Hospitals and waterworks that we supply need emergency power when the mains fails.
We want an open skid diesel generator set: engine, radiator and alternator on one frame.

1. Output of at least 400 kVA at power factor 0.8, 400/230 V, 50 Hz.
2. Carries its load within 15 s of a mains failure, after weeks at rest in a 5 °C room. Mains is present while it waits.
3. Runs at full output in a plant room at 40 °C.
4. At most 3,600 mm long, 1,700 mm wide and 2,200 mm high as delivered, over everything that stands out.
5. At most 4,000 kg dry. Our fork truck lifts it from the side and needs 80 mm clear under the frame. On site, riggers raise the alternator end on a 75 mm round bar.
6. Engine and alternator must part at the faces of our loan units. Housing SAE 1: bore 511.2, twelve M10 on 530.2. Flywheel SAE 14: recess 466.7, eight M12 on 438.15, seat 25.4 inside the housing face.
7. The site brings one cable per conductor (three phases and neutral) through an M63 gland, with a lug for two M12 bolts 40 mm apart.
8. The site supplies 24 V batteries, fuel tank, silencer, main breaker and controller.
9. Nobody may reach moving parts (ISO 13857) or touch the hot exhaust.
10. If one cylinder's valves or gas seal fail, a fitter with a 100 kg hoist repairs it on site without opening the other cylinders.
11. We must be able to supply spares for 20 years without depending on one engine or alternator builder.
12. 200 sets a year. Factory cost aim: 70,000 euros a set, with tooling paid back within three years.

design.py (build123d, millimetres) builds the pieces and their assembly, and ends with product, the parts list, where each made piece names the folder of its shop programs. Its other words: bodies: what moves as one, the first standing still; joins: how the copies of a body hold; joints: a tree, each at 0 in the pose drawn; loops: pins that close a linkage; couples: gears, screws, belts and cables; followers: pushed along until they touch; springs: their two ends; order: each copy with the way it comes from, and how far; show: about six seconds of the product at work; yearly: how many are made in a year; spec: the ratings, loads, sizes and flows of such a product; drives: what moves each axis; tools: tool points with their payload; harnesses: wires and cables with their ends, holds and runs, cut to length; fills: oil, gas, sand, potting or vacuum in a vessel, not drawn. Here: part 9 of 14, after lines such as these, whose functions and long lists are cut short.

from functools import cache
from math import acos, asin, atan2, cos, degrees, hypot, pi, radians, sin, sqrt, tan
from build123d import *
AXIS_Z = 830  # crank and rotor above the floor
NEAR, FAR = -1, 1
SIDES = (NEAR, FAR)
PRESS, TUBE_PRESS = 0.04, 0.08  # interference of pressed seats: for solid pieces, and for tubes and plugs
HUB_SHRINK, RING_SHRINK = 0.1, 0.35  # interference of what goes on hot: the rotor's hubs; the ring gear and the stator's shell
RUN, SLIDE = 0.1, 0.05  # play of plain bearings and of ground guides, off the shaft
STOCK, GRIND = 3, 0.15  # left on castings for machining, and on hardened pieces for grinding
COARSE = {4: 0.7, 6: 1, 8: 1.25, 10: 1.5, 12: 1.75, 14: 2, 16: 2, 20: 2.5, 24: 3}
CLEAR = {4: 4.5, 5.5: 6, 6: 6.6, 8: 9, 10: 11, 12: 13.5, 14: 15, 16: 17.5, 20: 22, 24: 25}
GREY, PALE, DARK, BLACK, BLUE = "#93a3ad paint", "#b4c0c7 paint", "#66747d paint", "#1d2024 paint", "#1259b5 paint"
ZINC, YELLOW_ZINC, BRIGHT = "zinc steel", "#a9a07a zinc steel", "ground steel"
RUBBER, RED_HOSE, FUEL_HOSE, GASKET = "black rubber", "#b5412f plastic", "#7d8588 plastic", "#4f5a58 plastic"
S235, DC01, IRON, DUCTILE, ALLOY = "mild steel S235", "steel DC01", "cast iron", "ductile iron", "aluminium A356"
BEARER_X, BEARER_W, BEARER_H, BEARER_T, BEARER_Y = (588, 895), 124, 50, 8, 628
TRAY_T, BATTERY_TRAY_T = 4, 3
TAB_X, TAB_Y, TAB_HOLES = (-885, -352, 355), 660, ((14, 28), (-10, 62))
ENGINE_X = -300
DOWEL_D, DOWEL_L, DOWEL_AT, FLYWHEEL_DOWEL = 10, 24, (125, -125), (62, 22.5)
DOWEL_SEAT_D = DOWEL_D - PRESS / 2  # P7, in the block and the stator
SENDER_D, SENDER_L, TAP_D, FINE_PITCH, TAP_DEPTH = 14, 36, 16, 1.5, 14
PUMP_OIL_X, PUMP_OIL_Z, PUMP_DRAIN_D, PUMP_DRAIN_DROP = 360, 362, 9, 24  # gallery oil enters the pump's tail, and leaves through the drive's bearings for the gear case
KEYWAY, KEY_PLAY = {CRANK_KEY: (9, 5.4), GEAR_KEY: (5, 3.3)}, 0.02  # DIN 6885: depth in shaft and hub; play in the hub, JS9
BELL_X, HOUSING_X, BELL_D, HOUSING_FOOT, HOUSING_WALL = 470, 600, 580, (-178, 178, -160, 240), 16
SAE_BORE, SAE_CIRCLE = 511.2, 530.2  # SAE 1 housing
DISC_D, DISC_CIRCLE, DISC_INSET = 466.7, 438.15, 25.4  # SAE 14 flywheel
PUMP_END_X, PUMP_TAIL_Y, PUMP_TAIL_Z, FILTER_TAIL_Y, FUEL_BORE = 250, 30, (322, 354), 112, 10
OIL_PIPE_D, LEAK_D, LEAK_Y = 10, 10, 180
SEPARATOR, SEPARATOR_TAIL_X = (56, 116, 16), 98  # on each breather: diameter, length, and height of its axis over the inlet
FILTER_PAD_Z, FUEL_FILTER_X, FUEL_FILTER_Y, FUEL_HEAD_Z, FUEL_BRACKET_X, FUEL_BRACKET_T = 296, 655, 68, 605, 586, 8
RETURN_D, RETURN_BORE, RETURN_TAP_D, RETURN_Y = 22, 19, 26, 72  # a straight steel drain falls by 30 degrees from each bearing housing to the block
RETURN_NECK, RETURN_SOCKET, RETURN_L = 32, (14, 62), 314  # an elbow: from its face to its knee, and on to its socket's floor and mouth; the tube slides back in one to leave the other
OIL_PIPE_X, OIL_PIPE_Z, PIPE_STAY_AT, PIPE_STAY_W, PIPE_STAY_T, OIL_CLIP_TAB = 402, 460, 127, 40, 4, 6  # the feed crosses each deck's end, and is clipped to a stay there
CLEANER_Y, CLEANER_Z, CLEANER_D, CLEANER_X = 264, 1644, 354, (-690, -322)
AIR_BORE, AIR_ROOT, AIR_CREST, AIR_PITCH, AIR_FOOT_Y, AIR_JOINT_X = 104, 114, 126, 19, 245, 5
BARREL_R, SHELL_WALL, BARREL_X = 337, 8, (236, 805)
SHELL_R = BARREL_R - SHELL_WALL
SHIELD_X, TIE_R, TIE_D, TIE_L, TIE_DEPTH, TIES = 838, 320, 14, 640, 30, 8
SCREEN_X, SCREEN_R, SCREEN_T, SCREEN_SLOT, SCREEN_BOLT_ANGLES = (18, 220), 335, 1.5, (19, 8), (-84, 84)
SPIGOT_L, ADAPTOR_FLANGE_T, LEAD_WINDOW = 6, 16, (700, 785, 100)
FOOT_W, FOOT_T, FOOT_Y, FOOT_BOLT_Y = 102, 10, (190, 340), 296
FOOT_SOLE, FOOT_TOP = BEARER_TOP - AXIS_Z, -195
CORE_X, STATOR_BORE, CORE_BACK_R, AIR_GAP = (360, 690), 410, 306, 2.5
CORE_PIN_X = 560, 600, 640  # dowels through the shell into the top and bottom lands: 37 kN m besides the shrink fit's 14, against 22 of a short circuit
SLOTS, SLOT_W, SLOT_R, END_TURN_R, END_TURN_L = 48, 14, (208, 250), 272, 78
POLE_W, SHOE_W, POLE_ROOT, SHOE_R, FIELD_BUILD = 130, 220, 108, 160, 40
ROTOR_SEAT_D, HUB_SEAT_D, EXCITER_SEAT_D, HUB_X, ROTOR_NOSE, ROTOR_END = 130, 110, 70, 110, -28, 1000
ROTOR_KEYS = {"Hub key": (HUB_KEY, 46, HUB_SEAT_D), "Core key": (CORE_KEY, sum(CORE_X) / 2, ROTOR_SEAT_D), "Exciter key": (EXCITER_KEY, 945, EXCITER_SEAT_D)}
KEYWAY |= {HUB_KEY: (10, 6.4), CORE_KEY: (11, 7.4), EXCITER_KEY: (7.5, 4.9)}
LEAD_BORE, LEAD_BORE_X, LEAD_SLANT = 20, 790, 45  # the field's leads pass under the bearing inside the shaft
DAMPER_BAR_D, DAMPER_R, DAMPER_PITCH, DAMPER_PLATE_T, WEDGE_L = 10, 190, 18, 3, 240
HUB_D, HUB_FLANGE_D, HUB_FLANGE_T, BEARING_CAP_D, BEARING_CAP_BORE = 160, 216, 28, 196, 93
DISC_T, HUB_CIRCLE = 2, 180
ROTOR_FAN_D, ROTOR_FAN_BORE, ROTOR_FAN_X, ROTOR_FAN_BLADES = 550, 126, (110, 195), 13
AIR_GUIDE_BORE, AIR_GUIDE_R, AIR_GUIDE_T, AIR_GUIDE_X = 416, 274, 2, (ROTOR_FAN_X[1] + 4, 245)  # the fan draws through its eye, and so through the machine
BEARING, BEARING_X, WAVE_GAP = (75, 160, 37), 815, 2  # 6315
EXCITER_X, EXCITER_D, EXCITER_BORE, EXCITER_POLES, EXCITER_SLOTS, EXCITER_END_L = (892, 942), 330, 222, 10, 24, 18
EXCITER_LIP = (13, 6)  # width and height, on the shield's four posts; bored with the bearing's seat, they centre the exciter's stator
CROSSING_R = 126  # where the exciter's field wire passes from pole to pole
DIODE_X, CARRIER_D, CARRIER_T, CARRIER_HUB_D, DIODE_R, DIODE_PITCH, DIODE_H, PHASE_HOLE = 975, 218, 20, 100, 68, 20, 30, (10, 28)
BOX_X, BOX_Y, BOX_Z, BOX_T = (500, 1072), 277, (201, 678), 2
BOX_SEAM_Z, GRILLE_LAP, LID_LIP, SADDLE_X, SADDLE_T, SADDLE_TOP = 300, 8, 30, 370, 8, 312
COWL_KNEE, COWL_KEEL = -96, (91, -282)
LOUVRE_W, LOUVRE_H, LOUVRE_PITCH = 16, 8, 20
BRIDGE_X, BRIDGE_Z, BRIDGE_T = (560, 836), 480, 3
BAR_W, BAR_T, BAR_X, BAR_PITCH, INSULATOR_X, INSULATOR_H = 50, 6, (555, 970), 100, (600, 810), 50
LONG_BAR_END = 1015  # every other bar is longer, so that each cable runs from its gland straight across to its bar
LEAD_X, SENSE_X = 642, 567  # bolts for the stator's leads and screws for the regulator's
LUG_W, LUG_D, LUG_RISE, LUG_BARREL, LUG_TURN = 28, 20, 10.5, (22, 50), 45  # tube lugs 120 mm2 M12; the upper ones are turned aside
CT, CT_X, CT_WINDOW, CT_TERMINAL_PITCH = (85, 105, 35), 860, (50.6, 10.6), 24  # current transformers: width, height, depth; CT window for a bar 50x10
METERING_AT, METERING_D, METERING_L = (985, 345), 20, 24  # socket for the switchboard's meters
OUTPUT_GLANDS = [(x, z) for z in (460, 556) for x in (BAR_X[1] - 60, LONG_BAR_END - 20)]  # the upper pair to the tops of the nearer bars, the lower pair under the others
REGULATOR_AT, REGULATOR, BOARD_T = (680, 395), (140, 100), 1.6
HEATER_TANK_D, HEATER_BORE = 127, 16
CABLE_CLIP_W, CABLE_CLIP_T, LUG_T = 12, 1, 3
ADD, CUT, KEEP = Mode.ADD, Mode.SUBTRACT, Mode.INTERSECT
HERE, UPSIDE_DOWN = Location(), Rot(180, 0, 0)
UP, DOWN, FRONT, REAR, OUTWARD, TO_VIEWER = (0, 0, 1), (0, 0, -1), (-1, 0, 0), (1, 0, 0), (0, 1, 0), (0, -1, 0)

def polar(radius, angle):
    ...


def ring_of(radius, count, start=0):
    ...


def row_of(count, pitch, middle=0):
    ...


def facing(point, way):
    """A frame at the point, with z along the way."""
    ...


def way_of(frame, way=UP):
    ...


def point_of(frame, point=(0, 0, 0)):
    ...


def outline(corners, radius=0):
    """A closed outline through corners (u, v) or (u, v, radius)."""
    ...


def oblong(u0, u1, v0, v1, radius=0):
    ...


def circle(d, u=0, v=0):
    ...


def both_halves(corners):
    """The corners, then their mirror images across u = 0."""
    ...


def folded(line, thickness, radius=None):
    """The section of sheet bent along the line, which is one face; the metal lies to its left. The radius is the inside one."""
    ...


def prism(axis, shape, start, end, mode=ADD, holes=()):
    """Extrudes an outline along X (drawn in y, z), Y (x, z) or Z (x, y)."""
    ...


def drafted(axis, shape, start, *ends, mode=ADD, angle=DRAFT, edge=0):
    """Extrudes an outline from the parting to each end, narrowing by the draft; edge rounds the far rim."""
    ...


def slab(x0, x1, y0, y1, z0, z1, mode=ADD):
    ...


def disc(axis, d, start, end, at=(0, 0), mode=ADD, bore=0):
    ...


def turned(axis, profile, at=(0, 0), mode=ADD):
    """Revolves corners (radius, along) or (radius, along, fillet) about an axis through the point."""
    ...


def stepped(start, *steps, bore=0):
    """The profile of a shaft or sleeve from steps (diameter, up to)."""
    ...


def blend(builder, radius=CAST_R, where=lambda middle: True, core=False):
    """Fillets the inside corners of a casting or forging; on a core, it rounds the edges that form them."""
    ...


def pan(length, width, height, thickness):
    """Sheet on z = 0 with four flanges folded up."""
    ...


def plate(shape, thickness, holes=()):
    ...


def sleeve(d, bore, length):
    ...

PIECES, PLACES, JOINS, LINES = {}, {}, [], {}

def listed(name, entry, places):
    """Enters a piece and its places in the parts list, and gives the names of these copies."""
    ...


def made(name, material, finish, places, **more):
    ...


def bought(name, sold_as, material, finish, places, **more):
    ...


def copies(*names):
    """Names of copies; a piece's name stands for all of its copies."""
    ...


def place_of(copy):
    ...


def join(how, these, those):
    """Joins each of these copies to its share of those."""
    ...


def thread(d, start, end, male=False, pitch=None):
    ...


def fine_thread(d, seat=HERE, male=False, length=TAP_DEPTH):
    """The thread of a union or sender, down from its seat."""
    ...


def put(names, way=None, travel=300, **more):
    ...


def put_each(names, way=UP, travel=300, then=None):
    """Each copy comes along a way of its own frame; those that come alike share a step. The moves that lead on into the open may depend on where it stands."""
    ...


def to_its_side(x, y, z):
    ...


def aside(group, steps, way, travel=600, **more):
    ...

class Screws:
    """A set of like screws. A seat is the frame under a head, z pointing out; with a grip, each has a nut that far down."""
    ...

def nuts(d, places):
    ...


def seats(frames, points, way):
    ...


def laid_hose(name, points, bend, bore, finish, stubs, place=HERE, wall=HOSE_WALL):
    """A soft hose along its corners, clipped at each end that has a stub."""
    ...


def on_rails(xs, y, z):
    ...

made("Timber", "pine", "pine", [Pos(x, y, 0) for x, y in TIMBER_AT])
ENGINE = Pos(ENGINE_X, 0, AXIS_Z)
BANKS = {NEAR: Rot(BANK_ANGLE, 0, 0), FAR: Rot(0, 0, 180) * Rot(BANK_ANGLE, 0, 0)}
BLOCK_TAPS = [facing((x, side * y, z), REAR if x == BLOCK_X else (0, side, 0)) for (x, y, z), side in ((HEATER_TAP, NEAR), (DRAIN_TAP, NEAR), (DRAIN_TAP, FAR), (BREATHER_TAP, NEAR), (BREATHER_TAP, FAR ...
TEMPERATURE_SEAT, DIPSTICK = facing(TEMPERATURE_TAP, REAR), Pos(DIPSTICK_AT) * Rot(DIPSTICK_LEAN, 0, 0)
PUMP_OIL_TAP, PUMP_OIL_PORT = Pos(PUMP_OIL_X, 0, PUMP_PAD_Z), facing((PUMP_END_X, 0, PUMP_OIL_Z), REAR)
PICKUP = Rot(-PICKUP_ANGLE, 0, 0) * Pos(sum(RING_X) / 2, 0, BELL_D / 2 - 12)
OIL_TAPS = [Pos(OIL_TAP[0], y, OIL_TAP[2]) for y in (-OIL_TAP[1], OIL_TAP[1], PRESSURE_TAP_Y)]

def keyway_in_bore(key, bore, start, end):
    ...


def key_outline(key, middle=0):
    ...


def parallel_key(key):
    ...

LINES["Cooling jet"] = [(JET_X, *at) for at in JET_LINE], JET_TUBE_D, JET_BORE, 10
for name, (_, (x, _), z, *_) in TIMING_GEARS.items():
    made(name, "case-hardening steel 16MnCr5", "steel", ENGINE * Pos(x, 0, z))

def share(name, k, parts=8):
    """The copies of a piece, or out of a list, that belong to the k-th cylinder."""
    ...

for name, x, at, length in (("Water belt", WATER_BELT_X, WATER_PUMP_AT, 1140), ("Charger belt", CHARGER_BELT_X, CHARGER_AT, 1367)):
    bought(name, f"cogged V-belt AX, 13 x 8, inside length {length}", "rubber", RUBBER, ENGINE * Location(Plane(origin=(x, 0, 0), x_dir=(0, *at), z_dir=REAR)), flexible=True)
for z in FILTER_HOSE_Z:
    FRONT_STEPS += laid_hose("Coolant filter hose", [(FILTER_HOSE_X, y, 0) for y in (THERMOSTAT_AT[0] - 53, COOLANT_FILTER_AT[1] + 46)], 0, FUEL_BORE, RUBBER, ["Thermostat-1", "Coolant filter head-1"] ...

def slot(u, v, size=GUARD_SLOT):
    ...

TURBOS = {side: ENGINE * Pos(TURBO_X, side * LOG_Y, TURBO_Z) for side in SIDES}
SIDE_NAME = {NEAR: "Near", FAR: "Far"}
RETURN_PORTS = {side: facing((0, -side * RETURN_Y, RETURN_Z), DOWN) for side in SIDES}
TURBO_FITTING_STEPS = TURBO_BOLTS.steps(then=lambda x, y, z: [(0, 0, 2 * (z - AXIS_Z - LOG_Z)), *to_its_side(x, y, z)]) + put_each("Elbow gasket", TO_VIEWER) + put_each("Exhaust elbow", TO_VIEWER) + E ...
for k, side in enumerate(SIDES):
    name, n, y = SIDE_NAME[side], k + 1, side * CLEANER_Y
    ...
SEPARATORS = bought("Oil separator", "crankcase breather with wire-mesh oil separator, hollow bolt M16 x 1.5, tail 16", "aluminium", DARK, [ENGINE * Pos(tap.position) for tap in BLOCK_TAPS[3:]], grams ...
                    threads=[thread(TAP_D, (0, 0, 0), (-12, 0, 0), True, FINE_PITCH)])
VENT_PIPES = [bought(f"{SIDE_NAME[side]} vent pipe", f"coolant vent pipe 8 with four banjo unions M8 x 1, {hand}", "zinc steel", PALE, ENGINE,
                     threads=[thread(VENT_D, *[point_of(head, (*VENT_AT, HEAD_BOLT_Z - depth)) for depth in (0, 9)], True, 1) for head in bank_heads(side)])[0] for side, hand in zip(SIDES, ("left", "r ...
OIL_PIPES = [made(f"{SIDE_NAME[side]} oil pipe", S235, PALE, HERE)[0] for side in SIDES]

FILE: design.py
PIPE_STAY_BOLTS = Screws(6, 16, seats(PLACES["Pipe stay"], [(-10, y, PIPE_STAY_T) for y in row_of(2, PIPE_STAY_W - 18)], UP), kind="Cap screw")
OIL_CLIP_BOLTS = Screws(6, 10, seats(PLACES["Oil pipe clip"], [(0, 0, OIL_CLIP_TAB)], UP))
LINES["Pump oil hose"] = [point_of(PUMP_OIL_TAP, (0, 0, 7)), (PUMP_OIL_X, 0, PUMP_OIL_Z), point_of(PUMP_OIL_PORT, (0, 0, 7))], OIL_PIPE_D, OIL_PIPE_D - 4, 55
bought("Pump oil hose", "steel-braided oil hose 6 x 10, 40 bar, with standpipes 10", "rubber FKM", FUEL_HOSE, ENGINE)
for side, tap in zip(SIDES, BLOCK_TAPS[1:3]):
    ends = ENGINE * tap, TURBOS[side] * RETURN_PORTS[side]
    low, high = [Vector(point_of(end, (0, 0, RETURN_NECK))) for end in ends]
    elbows = bought("Drain elbow", "60 degree steel elbow on a swivel stud M26 x 1.5, bore 19, with union nut and FKM sleeve for a 22 tube", "zinc steel", ZINC,
                    [Location(Plane(origin=end.position, x_dir=run.cross(Vector(way_of(end))), z_dir=way_of(end))) for end, run in zip(ends, (high - low, low - high))], threads=[fine_thread(RETURN_TAP_D, male=True)])
    join("crimp", elbows, made("Oil drain", S235, DARK, facing((low + high) / 2, high - low) * Pos(0, 0, -RETURN_L / 2)))
LEAK_LINES = [bought(f"{SIDE_NAME[side]} leak line", f"leak-off hose 5 x 10 with four tees, {hand}", "rubber NBR", FUEL_HOSE, HERE)[0] for side, hand in zip(SIDES, ("left", "right"))]
BULKHEAD_SEATS, BULKHEAD_THREAD = seats(place_of("Rail tab-3"), [(x, -TRAY_T, z) for x, z in TAB_HOLES], (0, -1, 0)), [thread(14, (0, 0, 0), (0, 0, -32), True, 1.5)]
RETURN_TAIL = facing((0, 0, 4.5), way_of(BULKHEAD_SEATS[1].inverse()))
BULKHEADS = (bought("Fuel bulkhead", "bulkhead union M14 x 1.5 with hose tail 10", "zinc steel", ZINC, BULKHEAD_SEATS[0], threads=BULKHEAD_THREAD)
             + bought("Return bulkhead", "bulkhead tee M14 x 1.5 with hose tails 10 and 5", "zinc steel", ZINC, BULKHEAD_SEATS[1], threads=BULKHEAD_THREAD))
bought("Bulkhead nut", "bulkhead lock nut M14 x 1.5", "zinc steel", ZINC, seats(BULKHEAD_SEATS, [(0, 0, -TRAY_T)], DOWN), threads=[thread(14, (0, 0, 0), (0, 0, 6), pitch=1.5)])
bought("Temperature sender", "coolant temperature sender 40 to 120 C, M14 x 1.5, with lead", "brass", "brass", ENGINE * TEMPERATURE_SEAT, grams=60, threads=[fine_thread(SENDER_D, male=True)])
bought("Pressure sender", "oil pressure sender 10 bar, M14 x 1.5, with lead", "zinc steel", YELLOW_ZINC, ENGINE * OIL_TAPS[2], grams=90, threads=[fine_thread(SENDER_D, male=True)])
bought("Speed pickup", "magnetic speed pickup M16 x 1.5, with lock nut and screened lead", "stainless steel 304", ZINC, ENGINE * PICKUP, grams=100, threads=[fine_thread(TAP_D, male=True)])
join("clamp", "Oil pipe clip", OIL_PIPES)
join("crimp", "Oil union", [*OIL_PIPES, "Pump oil hose"])  # cutting rings under union nuts, which undo
join("press", "Fuel union", LEAK_LINES)
(x, y, z), (u, v, w) = point_of(ENGINE, (FUEL_FILTER_X, FUEL_FILTER_Y + 14, FUEL_HEAD_Z + 53)), point_of(BULKHEAD_SEATS[1] * RETURN_TAIL, (0, 0, 14))
LINES["Leak return hose"] = [(x, y, z), (x, 145, z), (400, 150, 1200), (445, 228, 1102), (445, 345, 940), (445, 380, 640), (u, v - 50, w + 110), (u, v, w + 50), (u, v, w)], LEAK_D, LEAK_D / 2, 35
bought("Leak return hose", "leak-off hose 5 x 10", "rubber NBR", FUEL_HOSE, HERE)
join("press", [*LEAK_LINES, "Leak return hose"], "Fuel filter head")  # pushed on: they are open to the tank
join("press", "Leak return hose", "Return bulkhead")

SENDER_STEPS = put_each(["Temperature sender", "Pressure sender", "Speed pickup"], UP, 400)
VENT_STEPS = [step for vent, bank in zip(VENT_PIPES, BANKS.values()) for step in put([vent], way_of(bank))]
OIL_STEPS = put_each("Block nipple", UP, 20, to_its_side) + put_each(SEPARATORS, REAR, 14, [(0, 0, 400)]) + put_each(BULKHEADS, UP, 40, [(0, 0, 200)]) + put_each("Bulkhead nut")
OIL_STEPS += put_each("Oil union", UP, 20, [(0, 0, 400)]) + put_each("Pipe stay") + put_each(PIPE_STAY_BOLTS.names)
OIL_STEPS += [step for line, clip in zip(OIL_PIPES, copies("Oil pipe clip")) for step in aside(f"{line} with its clip", put([line]) + put([clip], along=line), UP, 300)]
OIL_STEPS += put_each(OIL_CLIP_BOLTS.names, UP, OIL_CLIP_BOLTS.length + 0.2, lambda x, y, z: [(0, y / 10, 0), (40, 0, 0), (0, 0, 300)]) + put("Pump oil hose", in_place="threaded")
TURBO_STEPS = put("Turbo gasket", REAR)
for k, (side, rotor, drain) in enumerate(zip(SIDES, ("Turbo rotor", "Far turbo rotor"), copies("Oil drain"))):  # each turbocharger is slid onto its drain
    (lower, upper), out, turbo = share("Drain elbow", k, 2), (0, side * 400, 0), f"{SIDE_NAME[side]} turbo"
    TURBO_STEPS += (put([lower], path=[out]) + put_each([drain])
                    + aside(turbo.lower(), put([turbo, rotor]) + put_each([upper], UP, 40), None, path=[way_of(place_of(drain), (0, 0, 30)), (150, 0, 0), (0, 0, 400)]))
TURBO_STEPS += TURBO_FITTING_STEPS
LINE_STEPS = put([*LEAK_LINES, "Leak return hose"], in_place="threaded")
for k, side in enumerate(SIDES):
    pump_x, pump_z = ENGINE_X + PUMP_END_X + 2, AXIS_Z + PUMP_TAIL_Z[k]
    foot = Vector(point_of(place_of(SEPARATORS[k]), (SEPARATOR_TAIL_X, 0, SEPARATOR[2] + SEPARATOR[0] / 2 + 3)))
    x, y, rise = Vector(AIR_JOINT_X, side * CLEANER_Y, CLEANER_Z - 68) - foot
    LINE_STEPS += laid_hose("Breather hose", [(hypot(x, y), 0, rise), (hypot(x, y), 0, rise - 50), (0, 0, 152), (0, 0, 0)], 45, HEATER_BORE, RUBBER, [f"Air joint-{k + 1}", SEPARATORS[k]], Location(Plane(origin=foot, x_dir=(x, y, 0), z_dir=UP)))
    x, y, z = point_of(place_of(BULKHEADS[k]), (0, 0, 11))
    over = (425, 395)[k]  # they lie on the alternator's screen
    LINE_STEPS += laid_hose(("Fuel feed", "Fuel return")[k], [(x, y, z), (x, 530, z), (over, 385, 560), (over, 350, 945), (over - 5, 235, 1110), (over - 60, 110, pump_z + 28), (265, 78, pump_z + 4), (150, PUMP_TAIL_Y, pump_z), (pump_x, PUMP_TAIL_Y, pump_z)],
                            110, FUEL_BORE, FUEL_HOSE, [BULKHEADS[k], "Injection pump-1"])
    x, y, z = point_of(ENGINE, (FUEL_FILTER_X - 44, side * FILTER_TAIL_Y, FUEL_HEAD_Z + 26))
    LINE_STEPS += laid_hose(("Filter inlet hose", "Filter outlet hose")[k], [(x, y, z), (255, y, z), (245, 12 * side - PUMP_TAIL_Y, 1300), (240, 12 * side - 40, pump_z), (120, -PUMP_TAIL_Y, pump_z), (pump_x, -PUMP_TAIL_Y, pump_z)],
                            32, FUEL_BORE, FUEL_HOSE, ["Fuel filter head-1", "Injection pump-1"])


# ---------------------------------------------------------------- Alternator

ALTERNATOR = ENGINE * Pos(HOUSING_X, 0, 0)
TIE_AT = ring_of(TIE_R, TIES, 180 / TIES)
INNER_Y, HUB_FACE, BEARING_END = BOX_Y - BOX_T, 2 * DISC_T - DISC_INSET, BEARING_X + BEARING[2] + WAVE_GAP
LEAD_WAY = Pos(LEAD_BORE_X, 0, 0) * Rot(0, -LEAD_SLANT, 0)
DAMPER_BAR_AT, DAMPER_BAR_L = [polar(DAMPER_R, angle) for k in range(4) for angle in row_of(3, DAMPER_PITCH, 90 * k)], CORE_X[1] - CORE_X[0] + 2 * DAMPER_PLATE_T
COIL_SIDE = POLE_W / 2 + FIELD_BUILD
WEDGE_LEG, WEDGE_T = SHOE_R - COIL_SIDE, SHOE_W / 2 - COIL_SIDE


def about_shaft(count, start=0):
    return Locations(*[Rot(start + 360 * k / count, 0, 0) for k in range(count)])


def adaptor_body(stock=0):
    end, spigot, seat = BARREL_X[0] + stock, (SAE_BORE - RUN) / 2 + stock, SHELL_R - RUN / 2 + stock
    with BuildPart() as body:
        turned("X", [(246, -SPIGOT_L - stock), (spigot, -SPIGOT_L - stock), (spigot, -stock), (SCREEN_R - 4 - stock, -stock), (SCREEN_R, 4), (SCREEN_R, SCREEN_X[1] + 2), (BARREL_R + 3, SCREEN_X[1] + 2), (BARREL_R + 3, end), (seat, end), (seat, end + SPIGOT_L),
                     (284, end + SPIGOT_L), (284, BARREL_X[0] - 6), (306, BARREL_X[0] - 10, 5), (306, BARREL_X[0] - 34), (SCREEN_R - 12, BARREL_X[0] - 38, 5), (SCREEN_R - 12, ADAPTOR_FLANGE_T, 8), (246, ADAPTOR_FLANGE_T)])
        with about_shaft(8):  # air outlets
            prism("Z", oblong(36, 190, -98, 98, 15), 290, BARREL_R, CUT)
        if stock:
            blend(body, where=lambda middle: not 0 < middle.X < BARREL_X[0])
    return body.part


def make_adaptor():
    body, end = adaptor_body(), BARREL_X[0] + SPIGOT_L
    with BuildPart() as adaptor:
        add(body)
        with Locations(*[(0, *at) for at in TIE_AT]):
            turned("X", stepped(end - TIE_DEPTH - 4, (TIE_D - COARSE[TIE_D], end - TIE_DEPTH), (TIE_D, end)), mode=CUT)
        ADAPTOR_BOLTS.clear(adaptor, ALTERNATOR)
        SCREEN_BOLTS.holes(adaptor, ALTERNATOR, stepped(-18.5, (SCREEN_BOLTS.d - COARSE[SCREEN_BOLTS.d], -16), (SCREEN_BOLTS.d, 0)))
    return adaptor.part


def make_outlet_screen():
    with BuildPart() as screen:
        disc("X", 2 * (SCREEN_R + SCREEN_T), *SCREEN_X, bore=2 * SCREEN_R)
        split(bisect_by=Plane.XY.offset(1))
        with Locations(*[Rot(angle, 0, 0) * Pos(x, 0, SCREEN_R) for x, angle in SCREEN_SLOTS]):
            prism("Z", slot(0, 0, SCREEN_SLOT), -2, 3, CUT)
        SCREEN_BOLTS.clear(screen, ALTERNATOR)
    return screen.part


def core_pin_seats():
    return [Pos(x, 0, 0) * turn * Pos(0, 0, BARREL_R) for x in CORE_PIN_X for turn in (HERE, UPSIDE_DOWN)]

def core_pin_holes():
    with Locations(*core_pin_seats()):
        disc("Z", DOWEL_SEAT_D, -DOWEL_L - 2, 0, mode=CUT)


def make_stator_shell():
    front, rear, half = LEAD_WINDOW
    with BuildPart() as shell:
        disc("X", 2 * BARREL_R, *BARREL_X, bore=2 * SHELL_R)
        prism("X", both_halves([(0, 0), (2 * half, 2 * SHELL_R)]), front, rear, CUT)  # way out for the leads
        core_pin_holes()
    return shell.part


def foot_cheek(start, end, mode=ADD):
    """The side of a foot, between sole and barrel."""
    knee = sqrt(BARREL_R ** 2 - FOOT_TOP ** 2)
    prism("X", [(FOOT_Y[0], FOOT_SOLE), (FOOT_Y[1], FOOT_SOLE), (FOOT_Y[1], FOOT_SOLE + 30), (knee + 4, FOOT_TOP), (FOOT_Y[0], FOOT_TOP)], start, end, mode)
    disc("X", 2 * BARREL_R, start, end, mode=CUT)


def make_alternator_foot():
    half = FOOT_W / 2
    with BuildPart() as foot:
        prism("Y", folded([(-half, FOOT_TOP), (-half, FOOT_SOLE), (half - FOOT_T, FOOT_SOLE)], FOOT_T, 16), *FOOT_Y)
        foot_cheek(-half, half, KEEP)
        disc("Z", CLEAR[20], FOOT_SOLE, FOOT_SOLE + FOOT_T, (0, FOOT_BOLT_Y), CUT)
    return foot.part


def make_foot_cheek():
    with BuildPart() as cheek:
        foot_cheek(FOOT_W / 2 - FOOT_T, FOOT_W / 2)  # welded on, as the brake folds no channel this deep
    return cheek.part


def toothed_ring(radius, count, notch):
    """A circle with a notch repeated round it; the notch is half of its corners (across, radial), from the circle on."""
    mouth = (notch[0][0], sqrt(radius ** 2 - notch[0][0] ** 2))
    corners, edges = [Vector(c) for c in both_halves([mouth, *notch])], []
    for angle in [360 * k / count for k in range(count)]:
        points = [corner.rotate(Axis.Z, angle) for corner in corners]
        edges += [Edge.make_line(a, b) for a, b in zip(points, points[1:])]
        edges.append(Edge.make_three_point_arc(points[-1], polar(radius, 90 + angle + 180 / count), corners[0].rotate(Axis.Z, angle + 360 / count)))
    return Wire(edges)


def stator_stack():
    bore = toothed_ring(STATOR_BORE / 2, SLOTS, [(2, SLOT_R[0]), (SLOT_W / 2, SLOT_R[0]), (SLOT_W / 2, SLOT_R[1])])
    with BuildPart() as core:
        prism("X", circle(2 * SHELL_R + RING_SHRINK), *CORE_X, holes=[bore])
        with about_shaft(TIES, 180 / TIES):  # flats for the cooling air and the tie rods
            slab(*CORE_X, -100, 100, CORE_BACK_R, BARREL_R, CUT)
    return core.part


def make_stator_core():
    stack = stator_stack()
    with BuildPart() as core:
        add(stack)
        core_pin_holes()
    return core.part


def cage_winding(span, slots, width, radii, end_radii, end_length):
    """The room that a distributed winding fills: its slots, and the end turns on both sides."""
    (inner, outer), edge = end_radii, end_length / 6
    with BuildPart() as winding:
        for face, hand in zip(span, SIDES):
            turned("X", [(r, face + hand * along) for r, along in ((inner, edge), (radii[1] + 0.5, edge), (outer, 2 * edge), (outer, end_length - edge), (outer - edge, end_length), (inner + edge, end_length), (inner, end_length - edge))])
        with about_shaft(slots):
            slab(span[0] - edge, span[1] + edge, -width / 2, width / 2, *radii)
    return winding.part


def make_stator_winding():
    return cage_winding(CORE_X, SLOTS, SLOT_W, SLOT_R, (SLOT_R[0] - 1, END_TURN_R), END_TURN_L)


def hub_keyway(name, start, end):
    key, _, seat = ROTOR_KEYS[name]
    keyway_in_bore(key, seat, start, end)


def rotor_steps():
    """Diameters of the shaft, and how far each reaches; the first centres the coupling discs."""
    return [(HUB_SEAT_D - RUN, HUB_FACE + 2), (HUB_SEAT_D + HUB_SHRINK, HUB_X), (ROTOR_SEAT_D - 8, CORE_X[0] - 12), (ROTOR_SEAT_D + 10, CORE_X[0]), (ROTOR_SEAT_D + HUB_SHRINK, CORE_X[1]), (BEARING_CAP_BORE - 1, BEARING_X),
            (BEARING[0] + PRESS / 2, BEARING_X + BEARING[2]), (BEARING[0] - 0.5, EXCITER_X[0]), (EXCITER_SEAT_D + HUB_SHRINK, ROTOR_END)]


def make_rotor_shaft():
    with BuildPart() as shaft:
        turned("X", stepped(ROTOR_NOSE, *rotor_steps()))
        chamfer([shaft.edges().filter_by(GeomType.CIRCLE).sort_by(Axis.X)[k] for k in (0, -1)], 2)
        for key, x, seat in ROTOR_KEYS.values():
            prism("Z", key_outline(key, x), seat / 2 - KEYWAY[key][0], seat, CUT)
        turned("X", [(0, LEAD_BORE_X - 14), (LEAD_BORE / 2, LEAD_BORE_X - 8), (LEAD_BORE / 2, ROTOR_END), (0, ROTOR_END)], mode=CUT)
        with Locations(LEAD_WAY):
            disc("Z", LEAD_BORE - 2, 0, 80, mode=CUT)
    return shaft.part


def make_rotor_key(name):
    return parallel_key(ROTOR_KEYS[name][0])


def pole_outline(neck, radius):
    flank = [Vector(c) for c in ((POLE_ROOT - 18, POLE_ROOT), (neck / 2, POLE_ROOT), (neck / 2, SHOE_R), (SHOE_W / 2, SHOE_R), (SHOE_W / 2, SHOE_R + 6))]
    other = [Vector(-c.X, c.Y) for c in reversed(flank)] + [flank[0].rotate(Axis.Z, 90)]
    pole = [*Wire.make_polygon(flank, close=False).edges(), Edge.make_three_point_arc(flank[-1], (0, radius), other[0]), *Wire.make_polygon(other, close=False).edges()]
    return Wire([edge.rotate(Axis.Z, 90 * k) for k in range(4) for edge in pole])


def make_rotor_core():
    with BuildPart() as core:
        prism("X", pole_outline(POLE_W, STATOR_BORE / 2 - AIR_GAP), *CORE_X, holes=[circle(ROTOR_SEAT_D), *[circle(DAMPER_BAR_D + 0.2, *at) for at in DAMPER_BAR_AT]])
        hub_keyway("Core key", *CORE_X)
    return core.part


def pole_coil(span, width, build, radii):
    with BuildPart() as coil:
        prism("Z", oblong(span[0] - build - 4, span[1] + build + 4, -width / 2 - build, width / 2 + build, build + 4), *radii, holes=[oblong(span[0] - 4, span[1] + 4, -width / 2, width / 2, 4)])
    return coil.part


def make_field_coil():
    return pole_coil(CORE_X, POLE_W, FIELD_BUILD, (POLE_ROOT, SHOE_R))


def make_damper_plate():
    with BuildPart() as end:
        prism("X", pole_outline(POLE_W - 8, STATOR_BORE / 2 - AIR_GAP - 1), 0, DAMPER_PLATE_T, holes=[circle(ROTOR_SEAT_D + 20), *[circle(DAMPER_BAR_D + 0.2, *at) for at in DAMPER_BAR_AT]])
    return end.part


def make_damper_bar():
    return sleeve(DAMPER_BAR_D, 0, DAMPER_BAR_L)


def make_coil_wedge():
    """An angle that lies against two field coils, under the tips of their pole shoes."""
    with BuildPart() as wedge:
        prism("X", [(0, 0), (WEDGE_LEG, 0), (WEDGE_LEG, WEDGE_T), (WEDGE_T, WEDGE_T), (WEDGE_T, WEDGE_LEG), (0, WEDGE_LEG)], -WEDGE_L / 2, WEDGE_L / 2)
    return wedge.part


def make_coupling_hub():
    with BuildPart() as hub:
        turned("X", stepped(HUB_FACE, (HUB_FLANGE_D, HUB_FACE + HUB_FLANGE_T), (HUB_D, HUB_X), bore=HUB_SEAT_D))
        chamfer(hub.edges().group_by(Axis.X)[-1].sort_by(SortBy.LENGTH)[0], 2)
        hub_keyway("Hub key", HUB_FACE, HUB_X)
        HUB_BOLTS.tap(hub, ALTERNATOR)
        ROTOR_FAN_BOLTS.blind(hub, ALTERNATOR)
    return hub.part


def make_coupling_disc():
    with BuildPart() as flex:
        prism("X", circle(DISC_D - 0.08), 0, DISC_T, holes=[circle(HUB_SEAT_D), *[circle(CLEAR[12], *at) for at in ring_of(DISC_CIRCLE / 2, 8)], *[circle(16.5, *at) for at in ring_of(HUB_CIRCLE / 2, 8)]])
    return flex.part


def rotor_fan_body(stock=0):
    start, end = ROTOR_FAN_X
    with BuildPart() as body:
        with about_shaft(ROTOR_FAN_BLADES):
            drafted("X", oblong(-3, 3, 130, ROTOR_FAN_D / 2 - 4), start + 6, end, angle=1)
        turned("X", [(0, start), (126, start), (190, end), (0, end)], mode=CUT)
        drafted("X", circle(ROTOR_FAN_D + 2 * stock), start + 2, start + 8)
        blend(body)
        drafted("X", circle(HUB_D + 20), start + 2, start - stock / 2, angle=65)
        disc("X", ROTOR_FAN_BORE - 2 * stock, start - stock, end, mode=CUT)
    return body.part


def make_rotor_fan():
    body = rotor_fan_body()
    with BuildPart() as fan:
        add(body)
        ROTOR_FAN_BOLTS.clear(fan, ALTERNATOR)
    return fan.part


def air_guide_line():
    """The side of the air guide that faces the stator, from the eye out."""
    face, rim = [x + AIR_GUIDE_T for x in AIR_GUIDE_X]
    return [(AIR_GUIDE_BORE / 2, face), (AIR_GUIDE_R, face), (AIR_GUIDE_R, rim), (SHELL_R, rim)]


def make_air_guide():
    with BuildPart() as guide:
        turned("Z", folded(air_guide_line()[::-1], AIR_GUIDE_T, 4 * AIR_GUIDE_T))
        with Locations(*TIE_AT):
            disc("Z", CLEAR[TIE_D], *[AIR_GUIDE_X[1] + z for z in (0, AIR_GUIDE_T)], mode=CUT)
    return guide.part


def shield_body(stock=0):
    start, seat, shoulder, spigot = BARREL_X[1] - stock, BEARING[1] / 2 - stock, BEARING_END - stock, SHELL_R - RUN / 2 + stock
    with BuildPart() as body:
        turned("X", [(seat, start + 5), (98, start + 5), (98, SHIELD_X - 14, 6), (304, SHIELD_X - 14, 6), (304, start - SPIGOT_L), (spigot, start - SPIGOT_L), (spigot, start), (BARREL_R, start), (BARREL_R - 1, SHIELD_X, 3),
                     (99, SHIELD_X, 4), (98, BEARING_END + 8), (68, BEARING_END + 8), (68, shoulder), (seat, shoulder)])
        with about_shaft(4):  # air inlets
            prism("X", outline(both_halves([(50, 112), (145, 205), (95, 248)]), 14), start, SHIELD_X, CUT)
        with about_shaft(4, 45):
            drafted("X", oblong(-13, 13, hypot(*EXCITER_BOLT_AT[0]) - 13, EXCITER_D / 2 + EXCITER_LIP[0], 10), SHIELD_X - 1, EXCITER_X[0] + EXCITER_LIP[1])
        with Locations(*[(0, side * (INNER_Y - BOX_T - 10), z) for side in SIDES for z in COWL_BOLT_Z]):  # lugs for the cowl
            drafted("X", oblong(-13, 13, -12, 12, 3), SHIELD_X - 1, SHIELD_X + 24)
        blend(body, where=lambda middle: stock or abs(middle.X - SHIELD_X) < 1)
        drafted("X", circle(EXCITER_D - 2 * STOCK), EXCITER_X[0] + EXCITER_LIP[1], EXCITER_X[0] + STOCK, mode=CUT, angle=5)
    return body.part


def make_rear_shield():
    body = shield_body()
    with BuildPart() as shield:
        add(body)
        disc("X", EXCITER_D, *EXCITER_X, mode=CUT)
        for side in SIDES:
            slab(SHIELD_X + 0.5, SHIELD_X + 30, side * (INNER_Y - BOX_T), side * BARREL_R, -BARREL_R, BARREL_R, CUT)
        with Locations(*[(0, *at) for at in TIE_AT]):
            disc("X", CLEAR[TIE_D], BARREL_X[1] - SPIGOT_L, SHIELD_X, mode=CUT)
        BEARING_CAP_BOLTS.clear(shield, ALTERNATOR)
        FRAME_EARTH_BOLT.holes(shield, ALTERNATOR, stepped(-50, (FRAME_EARTH_BOLT.d, 0)))
        for screws in (EXCITER_BOLTS, COWL_BOLTS):
            screws.blind(shield, ALTERNATOR)
    return shield.part


def make_tie_rod():
    with BuildPart() as rod:
        disc("Z", TIE_D, -TIE_L, 0)
    return rod.part


def make_bearing_inner():
    return sleeve(102.2, BEARING[0], BEARING[2])


def make_bearing_outer():
    _, d, width = BEARING
    with BuildPart() as ring:
        disc("Z", d, 0, width, bore=136)
        disc("Z", 136, 0.5, width - 0.5, bore=102.3)  # its two seals, with the balls between them
    return ring.part


def make_wave_washer():
    return sleeve(BEARING[1] - 1, BEARING[1] - 22, WAVE_GAP)  # drawn flat, over its fitted height


def make_bearing_cap():
    with BuildPart() as cap:
        turned("X", stepped(BARREL_X[1] - 7, (BEARING_CAP_D, BARREL_X[1] + 5), (BEARING[1] - RUN, BEARING_X), bore=BEARING_CAP_BORE))
        disc("X", BEARING[1] - 22, BARREL_X[1] + 2, BEARING_X, mode=CUT)
        BEARING_CAP_BOLTS.tap(cap, ALTERNATOR)
    return cap.part


def make_exciter_stator(stock=0):
    bore, yoke = EXCITER_BORE / 2, EXCITER_D / 2 - 22
    with BuildPart() as core:
        prism("X", circle(EXCITER_D - SLIDE + 2 * stock), *EXCITER_X, holes=[outline(ring_of(yoke / cos(pi / EXCITER_POLES), EXCITER_POLES, 90 + 180 / EXCITER_POLES))])
        with about_shaft(EXCITER_POLES):
            prism("X", both_halves([(25, bore - 6), (25, bore + 5), (15, bore + 5), (15, yoke + 1)]), *EXCITER_X)
        disc("X", EXCITER_BORE, *EXCITER_X, mode=CUT)
        EXCITER_BOLTS.clear(core, ALTERNATOR)
    return core.part


def make_exciter_field():
    """Ten coils, wound from one wire that crosses from pole to pole at the rear."""
    coil, rear = pole_coil(EXCITER_X, 30, 14, (EXCITER_BORE / 2 + 5, EXCITER_D / 2 - 28)), EXCITER_X[1] + EXCITER_END_L
    with BuildPart() as field:
        with about_shaft(EXCITER_POLES):
            add(coil)
        disc("X", 2 * CROSSING_R + 4, rear - 8, rear - 4, bore=2 * CROSSING_R - 4)
    return field.part


def make_exciter_rotor():
    with BuildPart() as core:
        prism("X", toothed_ring(EXCITER_BORE / 2 - 1, EXCITER_SLOTS, [(1.5, 106), (5, 106), (5, 82)]), *EXCITER_X, holes=[circle(EXCITER_SEAT_D)])
        hub_keyway("Exciter key", *EXCITER_X)
    return core.part


def make_exciter_winding():
    return cage_winding(EXCITER_X, EXCITER_SLOTS, 10, (82, 106), (76, 107), EXCITER_END_L)

def make_diode_carrier():
    with BuildPart() as carrier:
        turned("X", stepped(EXCITER_X[1], (CARRIER_HUB_D, DIODE_X), (CARRIER_D, DIODE_X + CARRIER_T), bore=EXCITER_SEAT_D))
        hub_keyway("Exciter key", EXCITER_X[1], ROTOR_END)
        with Locations(*[ALTERNATOR.inverse() * module for module in PLACES["Diode module"]]):
            disc("Z", PHASE_HOLE[0], -CARRIER_T, 0, (-DIODE_PITCH, PHASE_HOLE[1]), CUT)
        DIODE_SCREWS.blind(carrier, ALTERNATOR)
    return carrier.part


def make_diode_module():
    with BuildPart() as module:
        prism("Z", oblong(-46.5, 46.5, -10, 10, 3), 0, 6, holes=[circle(6.4, x) for x in (-40, 40)])  # module 20
        slab(-32, 32, -10, 10, 6, 26)
        with GridLocations(DIODE_PITCH, 0, 3, 1):  # terminals with their studs
            turned("Z", stepped(26, (10, DIODE_H), (5, DIODE_H + 8)))
    return module.part


def make_varistor():
    with BuildPart() as varistor:
        prism("Z", oblong(-46.5, 46.5, -10, 10, 3), 0, 6, holes=[circle(6.4, x) for x in (-40, 40)])
        prism("Y", [(-24, 6), (24, 6), (24, 40, 14), (-24, 40, 14)], -8, 8)
    return varistor.part


def make_saddle():
    with BuildPart() as saddle:
        prism("Y", [(SADDLE_X, SADDLE_Z), (BARREL_X[1], SADDLE_Z), (BARREL_X[1], SADDLE_TOP), (SADDLE_X, SADDLE_TOP, 8)], -SADDLE_T / 2, SADDLE_T / 2, holes=[oblong(SADDLE_X + 26, SADDLE_X + 60, 214, 292, 16)])
        SADDLE_SCREWS.tap(saddle, place_of("Saddle-1"))
        BRIDGE_SCREWS.tap(saddle, place_of("Saddle-1"))
    return saddle.part


def louvred(sheet, frames, length):
    """Presses hoods into the face z = 0 of each frame, open toward its -y."""
    hood = Solid.make_wedge(length, LOUVRE_H, LOUVRE_W, LOUVRE_H, 0, length - LOUVRE_H, 0, Plane(origin=(length / 2, -LOUVRE_W / 2, 0), x_dir=FRONT, z_dir=OUTWARD))
    with BuildPart() as pressed:
        add(sheet)
        with Locations(*frames):
            add(hood)
            add(Pos(0, 0, -BOX_T) * hood, mode=CUT)
    return pressed.part


def cowl_sheet():
    """The folded cowl without its louvres; their frames; and their length."""
    line = [(INNER_Y, BOX_SEAM_Z), (INNER_Y, COWL_KNEE), COWL_KEEL]
    start, end, middle = SHIELD_X + 1, BOX_X[1], 951
    slope = (Vector(0, *line[1]) + Vector(0, *line[2])) / 2
    with BuildPart() as cowl:
        prism("X", folded(both_halves(line)[::-1], BOX_T), start, end - 2 * BOX_T)
        for side in SIDES:  # flanges for the louvred plate
            prism("Z", [(x, side * y, r) for x, y, r in folded([(end, INNER_Y - 22), (end, INNER_Y), (end - 20, INNER_Y)], BOX_T)], COWL_KNEE + 6, BOX_SEAM_Z)
        COWL_BOLTS.clear(cowl, ALTERNATOR)
        for screws in (BOX_SCREWS, GRILLE_SCREWS):
            screws.tap(cowl, ALTERNATOR)
    return cowl.part, ([Plane(origin=(middle, side * INNER_Y, z), x_dir=(-side, 0, 0), z_dir=(0, side, 0)).location for side in SIDES for z in row_of(12, LOUVRE_PITCH, 45)]
                       + [Plane(origin=(middle, side * slope.Y, slope.Z), x_dir=(-side, 0, 0), z_dir=(0, side * (COWL_KNEE - COWL_KEEL[1]), COWL_KEEL[0] - INNER_Y)).location * Pos(0, v, 0) for side in SIDES for v in row_of(11, LOUVRE_PITCH)]), 176


def make_cowl():
    return louvred(*cowl_sheet())


def grille_sheet():
    rows = row_of(19, LOUVRE_PITCH, 85)
    spots = [(y, z) for y in (-172, 172) for z in rows] + [(0, z) for z in rows[9:] + row_of(7, LOUVRE_PITCH, -182)]
    with BuildPart() as grille:
        prism("X", both_halves([(INNER_Y, BOX_SEAM_Z + GRILLE_LAP), (INNER_Y, COWL_KNEE), COWL_KEEL]), BOX_X[1], BOX_X[1] + BOX_T)
        GRILLE_SCREWS.clear(grille, ALTERNATOR)
    return grille.part, [Plane(origin=(BOX_X[1] + BOX_T, *at), x_dir=OUTWARD, z_dir=REAR).location for at in spots], 140


def make_grille():
    return louvred(*grille_sheet())


def side_panel(place, holes=()):
    (front, rear), (low, top) = BOX_X, BOX_Z
    with BuildPart() as panel:
        prism("Y", [(front - 68, low), (rear, low), (rear, top - BOX_T), (front, top - BOX_T), (front, 292), (front - 68, 292)], -BOX_T / 2, BOX_T / 2, holes=holes)
        for screws in (SADDLE_SCREWS, BOX_SCREWS):
            screws.clear(panel, place)
        LID_SCREWS.tap(panel, place)
    return panel.part


def make_side_panel():
    return side_panel(place_of("Side panel-1"))


def make_gland_panel():
    return side_panel(place_of("Gland panel-1"), [*[circle(63.3, *at) for at in OUTPUT_GLANDS], circle(METERING_D + 0.3, *METERING_AT)])  # gland holes M63 and M20


def end_panel_section(x, inward):
    return [(x + inward * u, y, r) for u, y, r in folded([(32, INNER_Y), (0, INNER_Y), (0, -INNER_Y), (32, -INNER_Y)], BOX_T)]


def make_rear_panel():
    with BuildPart() as panel:
        prism("Z", end_panel_section(BOX_X[1], -1), BOX_SEAM_Z + 1, BOX_Z[1] - BOX_T)
        slab(BOX_X[1] - BOX_T, BOX_X[1], 24 - INNER_Y, INNER_Y - 24, BOX_SEAM_Z - 20, BOX_SEAM_Z + 1)  # a lip behind the louvred plate
        for screws in (BOX_SCREWS, LID_SCREWS, GRILLE_SCREWS):
            screws.tap(panel, ALTERNATOR)
    return panel.part


def make_front_panel():
    with BuildPart() as panel:
        prism("Z", end_panel_section(BOX_X[0], 1), SADDLE_TOP + 2, BOX_Z[1] - BOX_T)
        slab(BOX_X[0], BOX_X[0] + BOX_T, SADDLE_T + 1 - INNER_Y, INNER_Y - SADDLE_T - 1, SADDLE_Z + 12, SADDLE_TOP + 2)
        disc("X", 2 * BARREL_R + 2, BOX_X[0], BOX_X[0] + BOX_T, mode=CUT)
        for screws in (BOX_SCREWS, LID_SCREWS):
            screws.tap(panel, ALTERNATOR)
    return panel.part


def make_box_lid():
    with BuildPart() as lid:
        pan(BOX_X[1] - BOX_X[0] + 2 * BOX_T, 2 * (BOX_Y + BOX_T), LID_LIP, BOX_T)
        LID_SCREWS.clear(lid, place_of("Box lid-1"))
    return lid.part


def make_terminal_bridge():
    y = INNER_Y - SADDLE_T
    with BuildPart() as bridge:
        prism("X", folded([(y, 255), (y, BRIDGE_Z), (-y, BRIDGE_Z), (-y, 255)], BRIDGE_T), *BRIDGE_X)
        prism("Z", oblong(LEAD_X + 20, INSULATOR_X[1] - 22, -220, 220, 15), BRIDGE_Z - BRIDGE_T, BRIDGE_Z, CUT)
        for screws in (BRIDGE_SCREWS, INSULATOR_BOLTS):
            screws.clear(bridge, ALTERNATOR)
        with Locations(*[(x, 0, z) for x, z in REGULATOR_HOLES]):
            disc("Y", 7.1, y - BRIDGE_T, y, mode=CUT)
    return bridge.part


def make_insulator():
    with BuildPart() as post:
        disc("Z", 40, 0, INSULATOR_H)
        prism("Z", ring_of(25, 8), 15, INSULATOR_H - 15)
        for face, hand in ((0, 1), (INSULATOR_H, -1)):
            disc("Z", 10, face, face + hand * 19.5, mode=CUT)
    return post.part


def bar_bolt_holes(end):
    return LEAD_X, end - 60, end - 20  # bar end 50


def output_bar(end):
    holes = [circle(CLEAR[10], x) for x in INSULATOR_X] + [circle(CLEAR[12], x) for x in bar_bolt_holes(end)] + [circle(SENSE_SCREWS.d, SENSE_X)]
    return plate(oblong(BAR_X[0], end, -BAR_W / 2, BAR_W / 2), BAR_T, holes)


def make_output_bar():
    return output_bar(BAR_X[1])


def make_long_output_bar():
    return output_bar(LONG_BAR_END)


def make_cable_lug():
    with BuildPart() as lug:
        prism("Z", oblong(-LUG_W / 2, LUG_BARREL[0] + 4, -LUG_W / 2, LUG_W / 2, 6), 0, LUG_T, holes=[circle(13)])
        disc("X", LUG_D, *LUG_BARREL, (0, LUG_RISE))  # the barrel, filled by its crimped strands
    return lug.part


def make_current_transformer():
    """The bar runs along x, and lies on the window's floor at z = 0."""
    (width, height, depth), (across, high) = CT, CT_WINDOW
    foot = (high - width) / 2
    with BuildPart() as case:
        prism("X", both_halves([(width / 2, foot, 30), (width / 2, foot + width, 16), (24, foot + width), (24, foot + height, 2)]), -depth / 2, depth / 2, holes=[oblong(-across / 2, across / 2, 0, high)])
        with GridLocations(0, BAR_W / 2, 1, 2):  # its two screws clamp it to the bar
            disc("Z", 4, BAR_T, high)
        with GridLocations(0, CT_TERMINAL_PITCH, 1, 2):  # terminal screws
            disc("Z", 7, foot + height - 3, foot + height, mode=CUT)
    return case.part


def make_metering_socket():
    with BuildPart() as socket:
        turned("Z", stepped(-METERING_L, (METERING_D - 4, -12), (METERING_D, 0), (23, 22)))  # M23 coupling
        prism("Z", ring_of(17, 6), 0, 5)
        disc("Z", 19, 10, 22, mode=CUT)
    return socket.part


def make_regulator_board():
    return plate(oblong(-REGULATOR[0] / 2, REGULATOR[0] / 2, -REGULATOR[1] / 2, REGULATOR[1] / 2), BOARD_T, [circle(4.3, x - REGULATOR_AT[0], z - REGULATOR_AT[1]) for x, z in REGULATOR_HOLES])


def make_standoff():
    return sleeve(7.1, 4, 16)


def gland(d, cable):
    """A cable gland on the face z = 0 of a wall; without a cable it is plugged."""
    with BuildPart() as body:
        turned("Z", [(cable / 2, -10), (d / 2, -10), (d / 2, 0.5 * d + 12, d / 6), (cable / 2, 0.5 * d + 12)])
        for z0, z1 in ((0, 5), (9, 0.3 * d + 11)):
            prism("Z", ring_of(0.58 * d + 2.5, 6), z0, z1, holes=[circle(d - 2)])
    return body.part


def gland_nut(d):
    return plate(ring_of(0.58 * d + 4, 6), 6, [circle(d)])


def make_output_gland():
    return gland(63, 0)


def make_output_gland_nut():
    return gland_nut(63)


SADDLE_Z = round(sqrt(BARREL_R ** 2 - (INNER_Y - SADDLE_T) ** 2), 2)
COWL_BOLT_Z = (-70, 170)
SCREEN_SLOTS = [(x, angle) for angle in row_of(87, 2) for x in row_of(7, 23, sum(SCREEN_X) / 2)]
EXCITER_BOLT_AT = ring_of(EXCITER_D / 2 - 10, 4, 45)
REGULATOR_HOLES = [(REGULATOR_AT[0] + a * (REGULATOR[0] / 2 - 7), REGULATOR_AT[1] + b * (REGULATOR[1] / 2 - 7)) for a in SIDES for b in SIDES]


def through_outlet(x, y, z):
    """The way out through the adaptor's nearest air outlet."""
    return [(0, *polar(200, 45 * round(degrees(atan2(z - AXIS_Z, y)) / 45)))]


def on_box_sides(y, points, inward=False):
    return [ALTERNATOR * facing((x, side * y, z), (0, -side if inward else side, 0)) for side in SIDES for x, z in points]


made("Adaptor", IRON, DARK, ALTERNATOR, threads=[thread(TIE_D, (BARREL_X[0] + 6, *at), (BARREL_X[0] - 24, *at)) for at in TIE_AT])
made("Outlet screen", DC01, DARK, [ALTERNATOR, ALTERNATOR * UPSIDE_DOWN])
made("Stator shell", S235, GREY, ALTERNATOR)
for name in ("Alternator foot", "Foot cheek"):
    made(name, S235, GREY, on_rails(BEARER_X, 0, AXIS_Z))
made("Stator core", "electrical steel M400-50A", "steel", ALTERNATOR)
CORE_PINS = listed("Dowel", PIECES["Dowel"], [ALTERNATOR * seat * Pos(0, 0, 2 - DOWEL_L / 2) for seat in core_pin_seats()])
made("Stator winding", "copper winding", "copper", ALTERNATOR)
made("Rotor shaft", "steel C45", BRIGHT, ALTERNATOR)
made("Rotor core", "electrical steel M800-65A", "steel", ALTERNATOR)
made("Field coil", "copper winding", "copper", [ALTERNATOR * Rot(90 * k, 0, 0) for k in range(4)])
made("Damper plate", "aluminium 5052-H32", "aluminium", [ALTERNATOR * Pos(x, 0, 0) for x in (CORE_X[0] - DAMPER_PLATE_T, CORE_X[1])])
made("Damper bar", "aluminium 6061-T6", "aluminium", seats(ALTERNATOR, [(CORE_X[0] - DAMPER_PLATE_T, *at) for at in DAMPER_BAR_AT], REAR))
made("Coil wedge", "aluminium 6061-T6", "aluminium", [coil * Pos(sum(CORE_X) / 2, COIL_SIDE, COIL_SIDE) for coil in PLACES["Field coil"]])
for name, (key, x, seat) in ROTOR_KEYS.items():
    bought(name, "parallel key DIN 6885 A {} x {} x {}".format(*key), "steel C45", BRIGHT, ALTERNATOR * Pos(x, 0, seat / 2 - KEYWAY[key][0]))
made("Coupling hub", "steel C45", "steel", ALTERNATOR)
made("Coupling disc", "structural steel S355", "steel", [ALTERNATOR * Pos(k * DISC_T - DISC_INSET, 0, 0) for k in range(2)])
made("Rotor fan", ALLOY, "aluminium", ALTERNATOR)
made("Air guide", DC01, DARK, ALTERNATOR * Rot(0, 90, 0))
made("Rear shield", IRON, GREY, ALTERNATOR)
listed("Tie rod", {"bought": f"ROD M{TIE_D}x{TIE_L}"}, seats(ALTERNATOR, [(BARREL_X[0] - 21 + TIE_L, *at) for at in TIE_AT], REAR))
TIE_NUTS = nuts(TIE_D, seats(ALTERNATOR, [(SHIELD_X, *at) for at in TIE_AT], REAR))
for ring in ("inner", "outer"):
    bought(f"Bearing {ring}", "sealed ball bearing 6315-2RS C3, 75 x 160 x 37, greased for life", "bearing steel 100Cr6", BRIGHT, seats(ALTERNATOR, [(BEARING_X, 0, 0)], REAR))
bought("Wave washer", "bearing preload wave washer 159 x 138", "spring steel", "blackened steel", seats(ALTERNATOR, [(BEARING_X + BEARING[2], 0, 0)], REAR))
made("Bearing cap", "steel C45", "steel", ALTERNATOR)
made("Exciter stator", "electrical steel M800-65A", "steel", ALTERNATOR)
made("Exciter field", "copper winding", "copper", ALTERNATOR)
made("Exciter rotor", "electrical steel M400-50A", "steel", ALTERNATOR)
made("Exciter winding", "copper winding", "copper", ALTERNATOR)
made("Diode carrier", "aluminium 6061-T6", "aluminium", ALTERNATOR)
ON_CARRIER = [ALTERNATOR * Rot(90 * k, 0, 0) * Pos(DIODE_X + CARRIER_T, 0, DIODE_R) * Plane.YZ.location for k in range(4)]
bought("Diode module", "rectifier diode module 20, two diodes 100 A 1200 V, 40 W", "PBT-GF30", "black plastic", ON_CARRIER[:3], grams=95)
bought("Varistor", "block varistor 275 V", "PBT-GF30", "red plastic", ON_CARRIER[3], grams=95)
made("Saddle", S235, GREY, [ALTERNATOR * Pos(0, side * (INNER_Y - SADDLE_T / 2), 0) for side in SIDES])
for name in ("Cowl", "Grille", "Rear panel", "Front panel"):
    made(name, DC01, GREY, ALTERNATOR)
for name, material, side in (("Side panel", DC01, NEAR), ("Gland panel", "aluminium 5052-H32", FAR)):  # no iron lies round a single core
    made(name, material, GREY, ALTERNATOR * Pos(0, side * (BOX_Y - BOX_T / 2), 0))
made("Box lid", DC01, GREY, ALTERNATOR * Pos(sum(BOX_X) / 2, 0, BOX_Z[1] + BOX_T) * UPSIDE_DOWN)
made("Terminal bridge", S235, "#7c2f2a paint", ALTERNATOR)
bought("Insulator", "busbar insulator 50 high M10", "BMC", "red plastic", [ALTERNATOR * Pos(x, y, BRIDGE_Z) for y in row_of(4, BAR_PITCH) for x in INSULATOR_X], grams=155,
       threads=[thread(10, (0, 0, 0), (0, 0, 19.5)), thread(10, (0, 0, INSULATOR_H), (0, 0, INSULATOR_H - 19.5))])
BAR_PLACES = [ALTERNATOR * Pos(0, y, BRIDGE_Z + INSULATOR_H) for y in row_of(4, BAR_PITCH)]
BARS = [made(name, "copper ETP", "tin", place)[0] for name, place in zip(2 * ("Long output bar", "Output bar"), BAR_PLACES)]
bought("Cable lug", "tube cable lug 120 mm2 M12", "copper ETP", "tin",
       [bar * Pos(LEAD_X, 0, 0) * face for bar, side in zip(BAR_PLACES, (NEAR, NEAR, FAR, FAR)) for face in (Rot(180, 0, 0), Pos(0, 0, BAR_T) * Rot(0, 0, side * LUG_TURN))])
bought("Current transformer", "bar current transformer 800/1 A, class 1, window 50 x 10, with bar clamp and open-circuit limiter", "PC V0", "black plastic", [bar * Pos(CT_X, 0, 0) for bar in BAR_PLACES[:3]], grams=380)
bought("Metering socket", "panel socket M23, 6 poles, thread M20 x 1.5", "brass", "nickel", on_box_sides(BOX_Y, [METERING_AT])[1:], grams=70, threads=[fine_thread(METERING_D, male=True, length=12)])
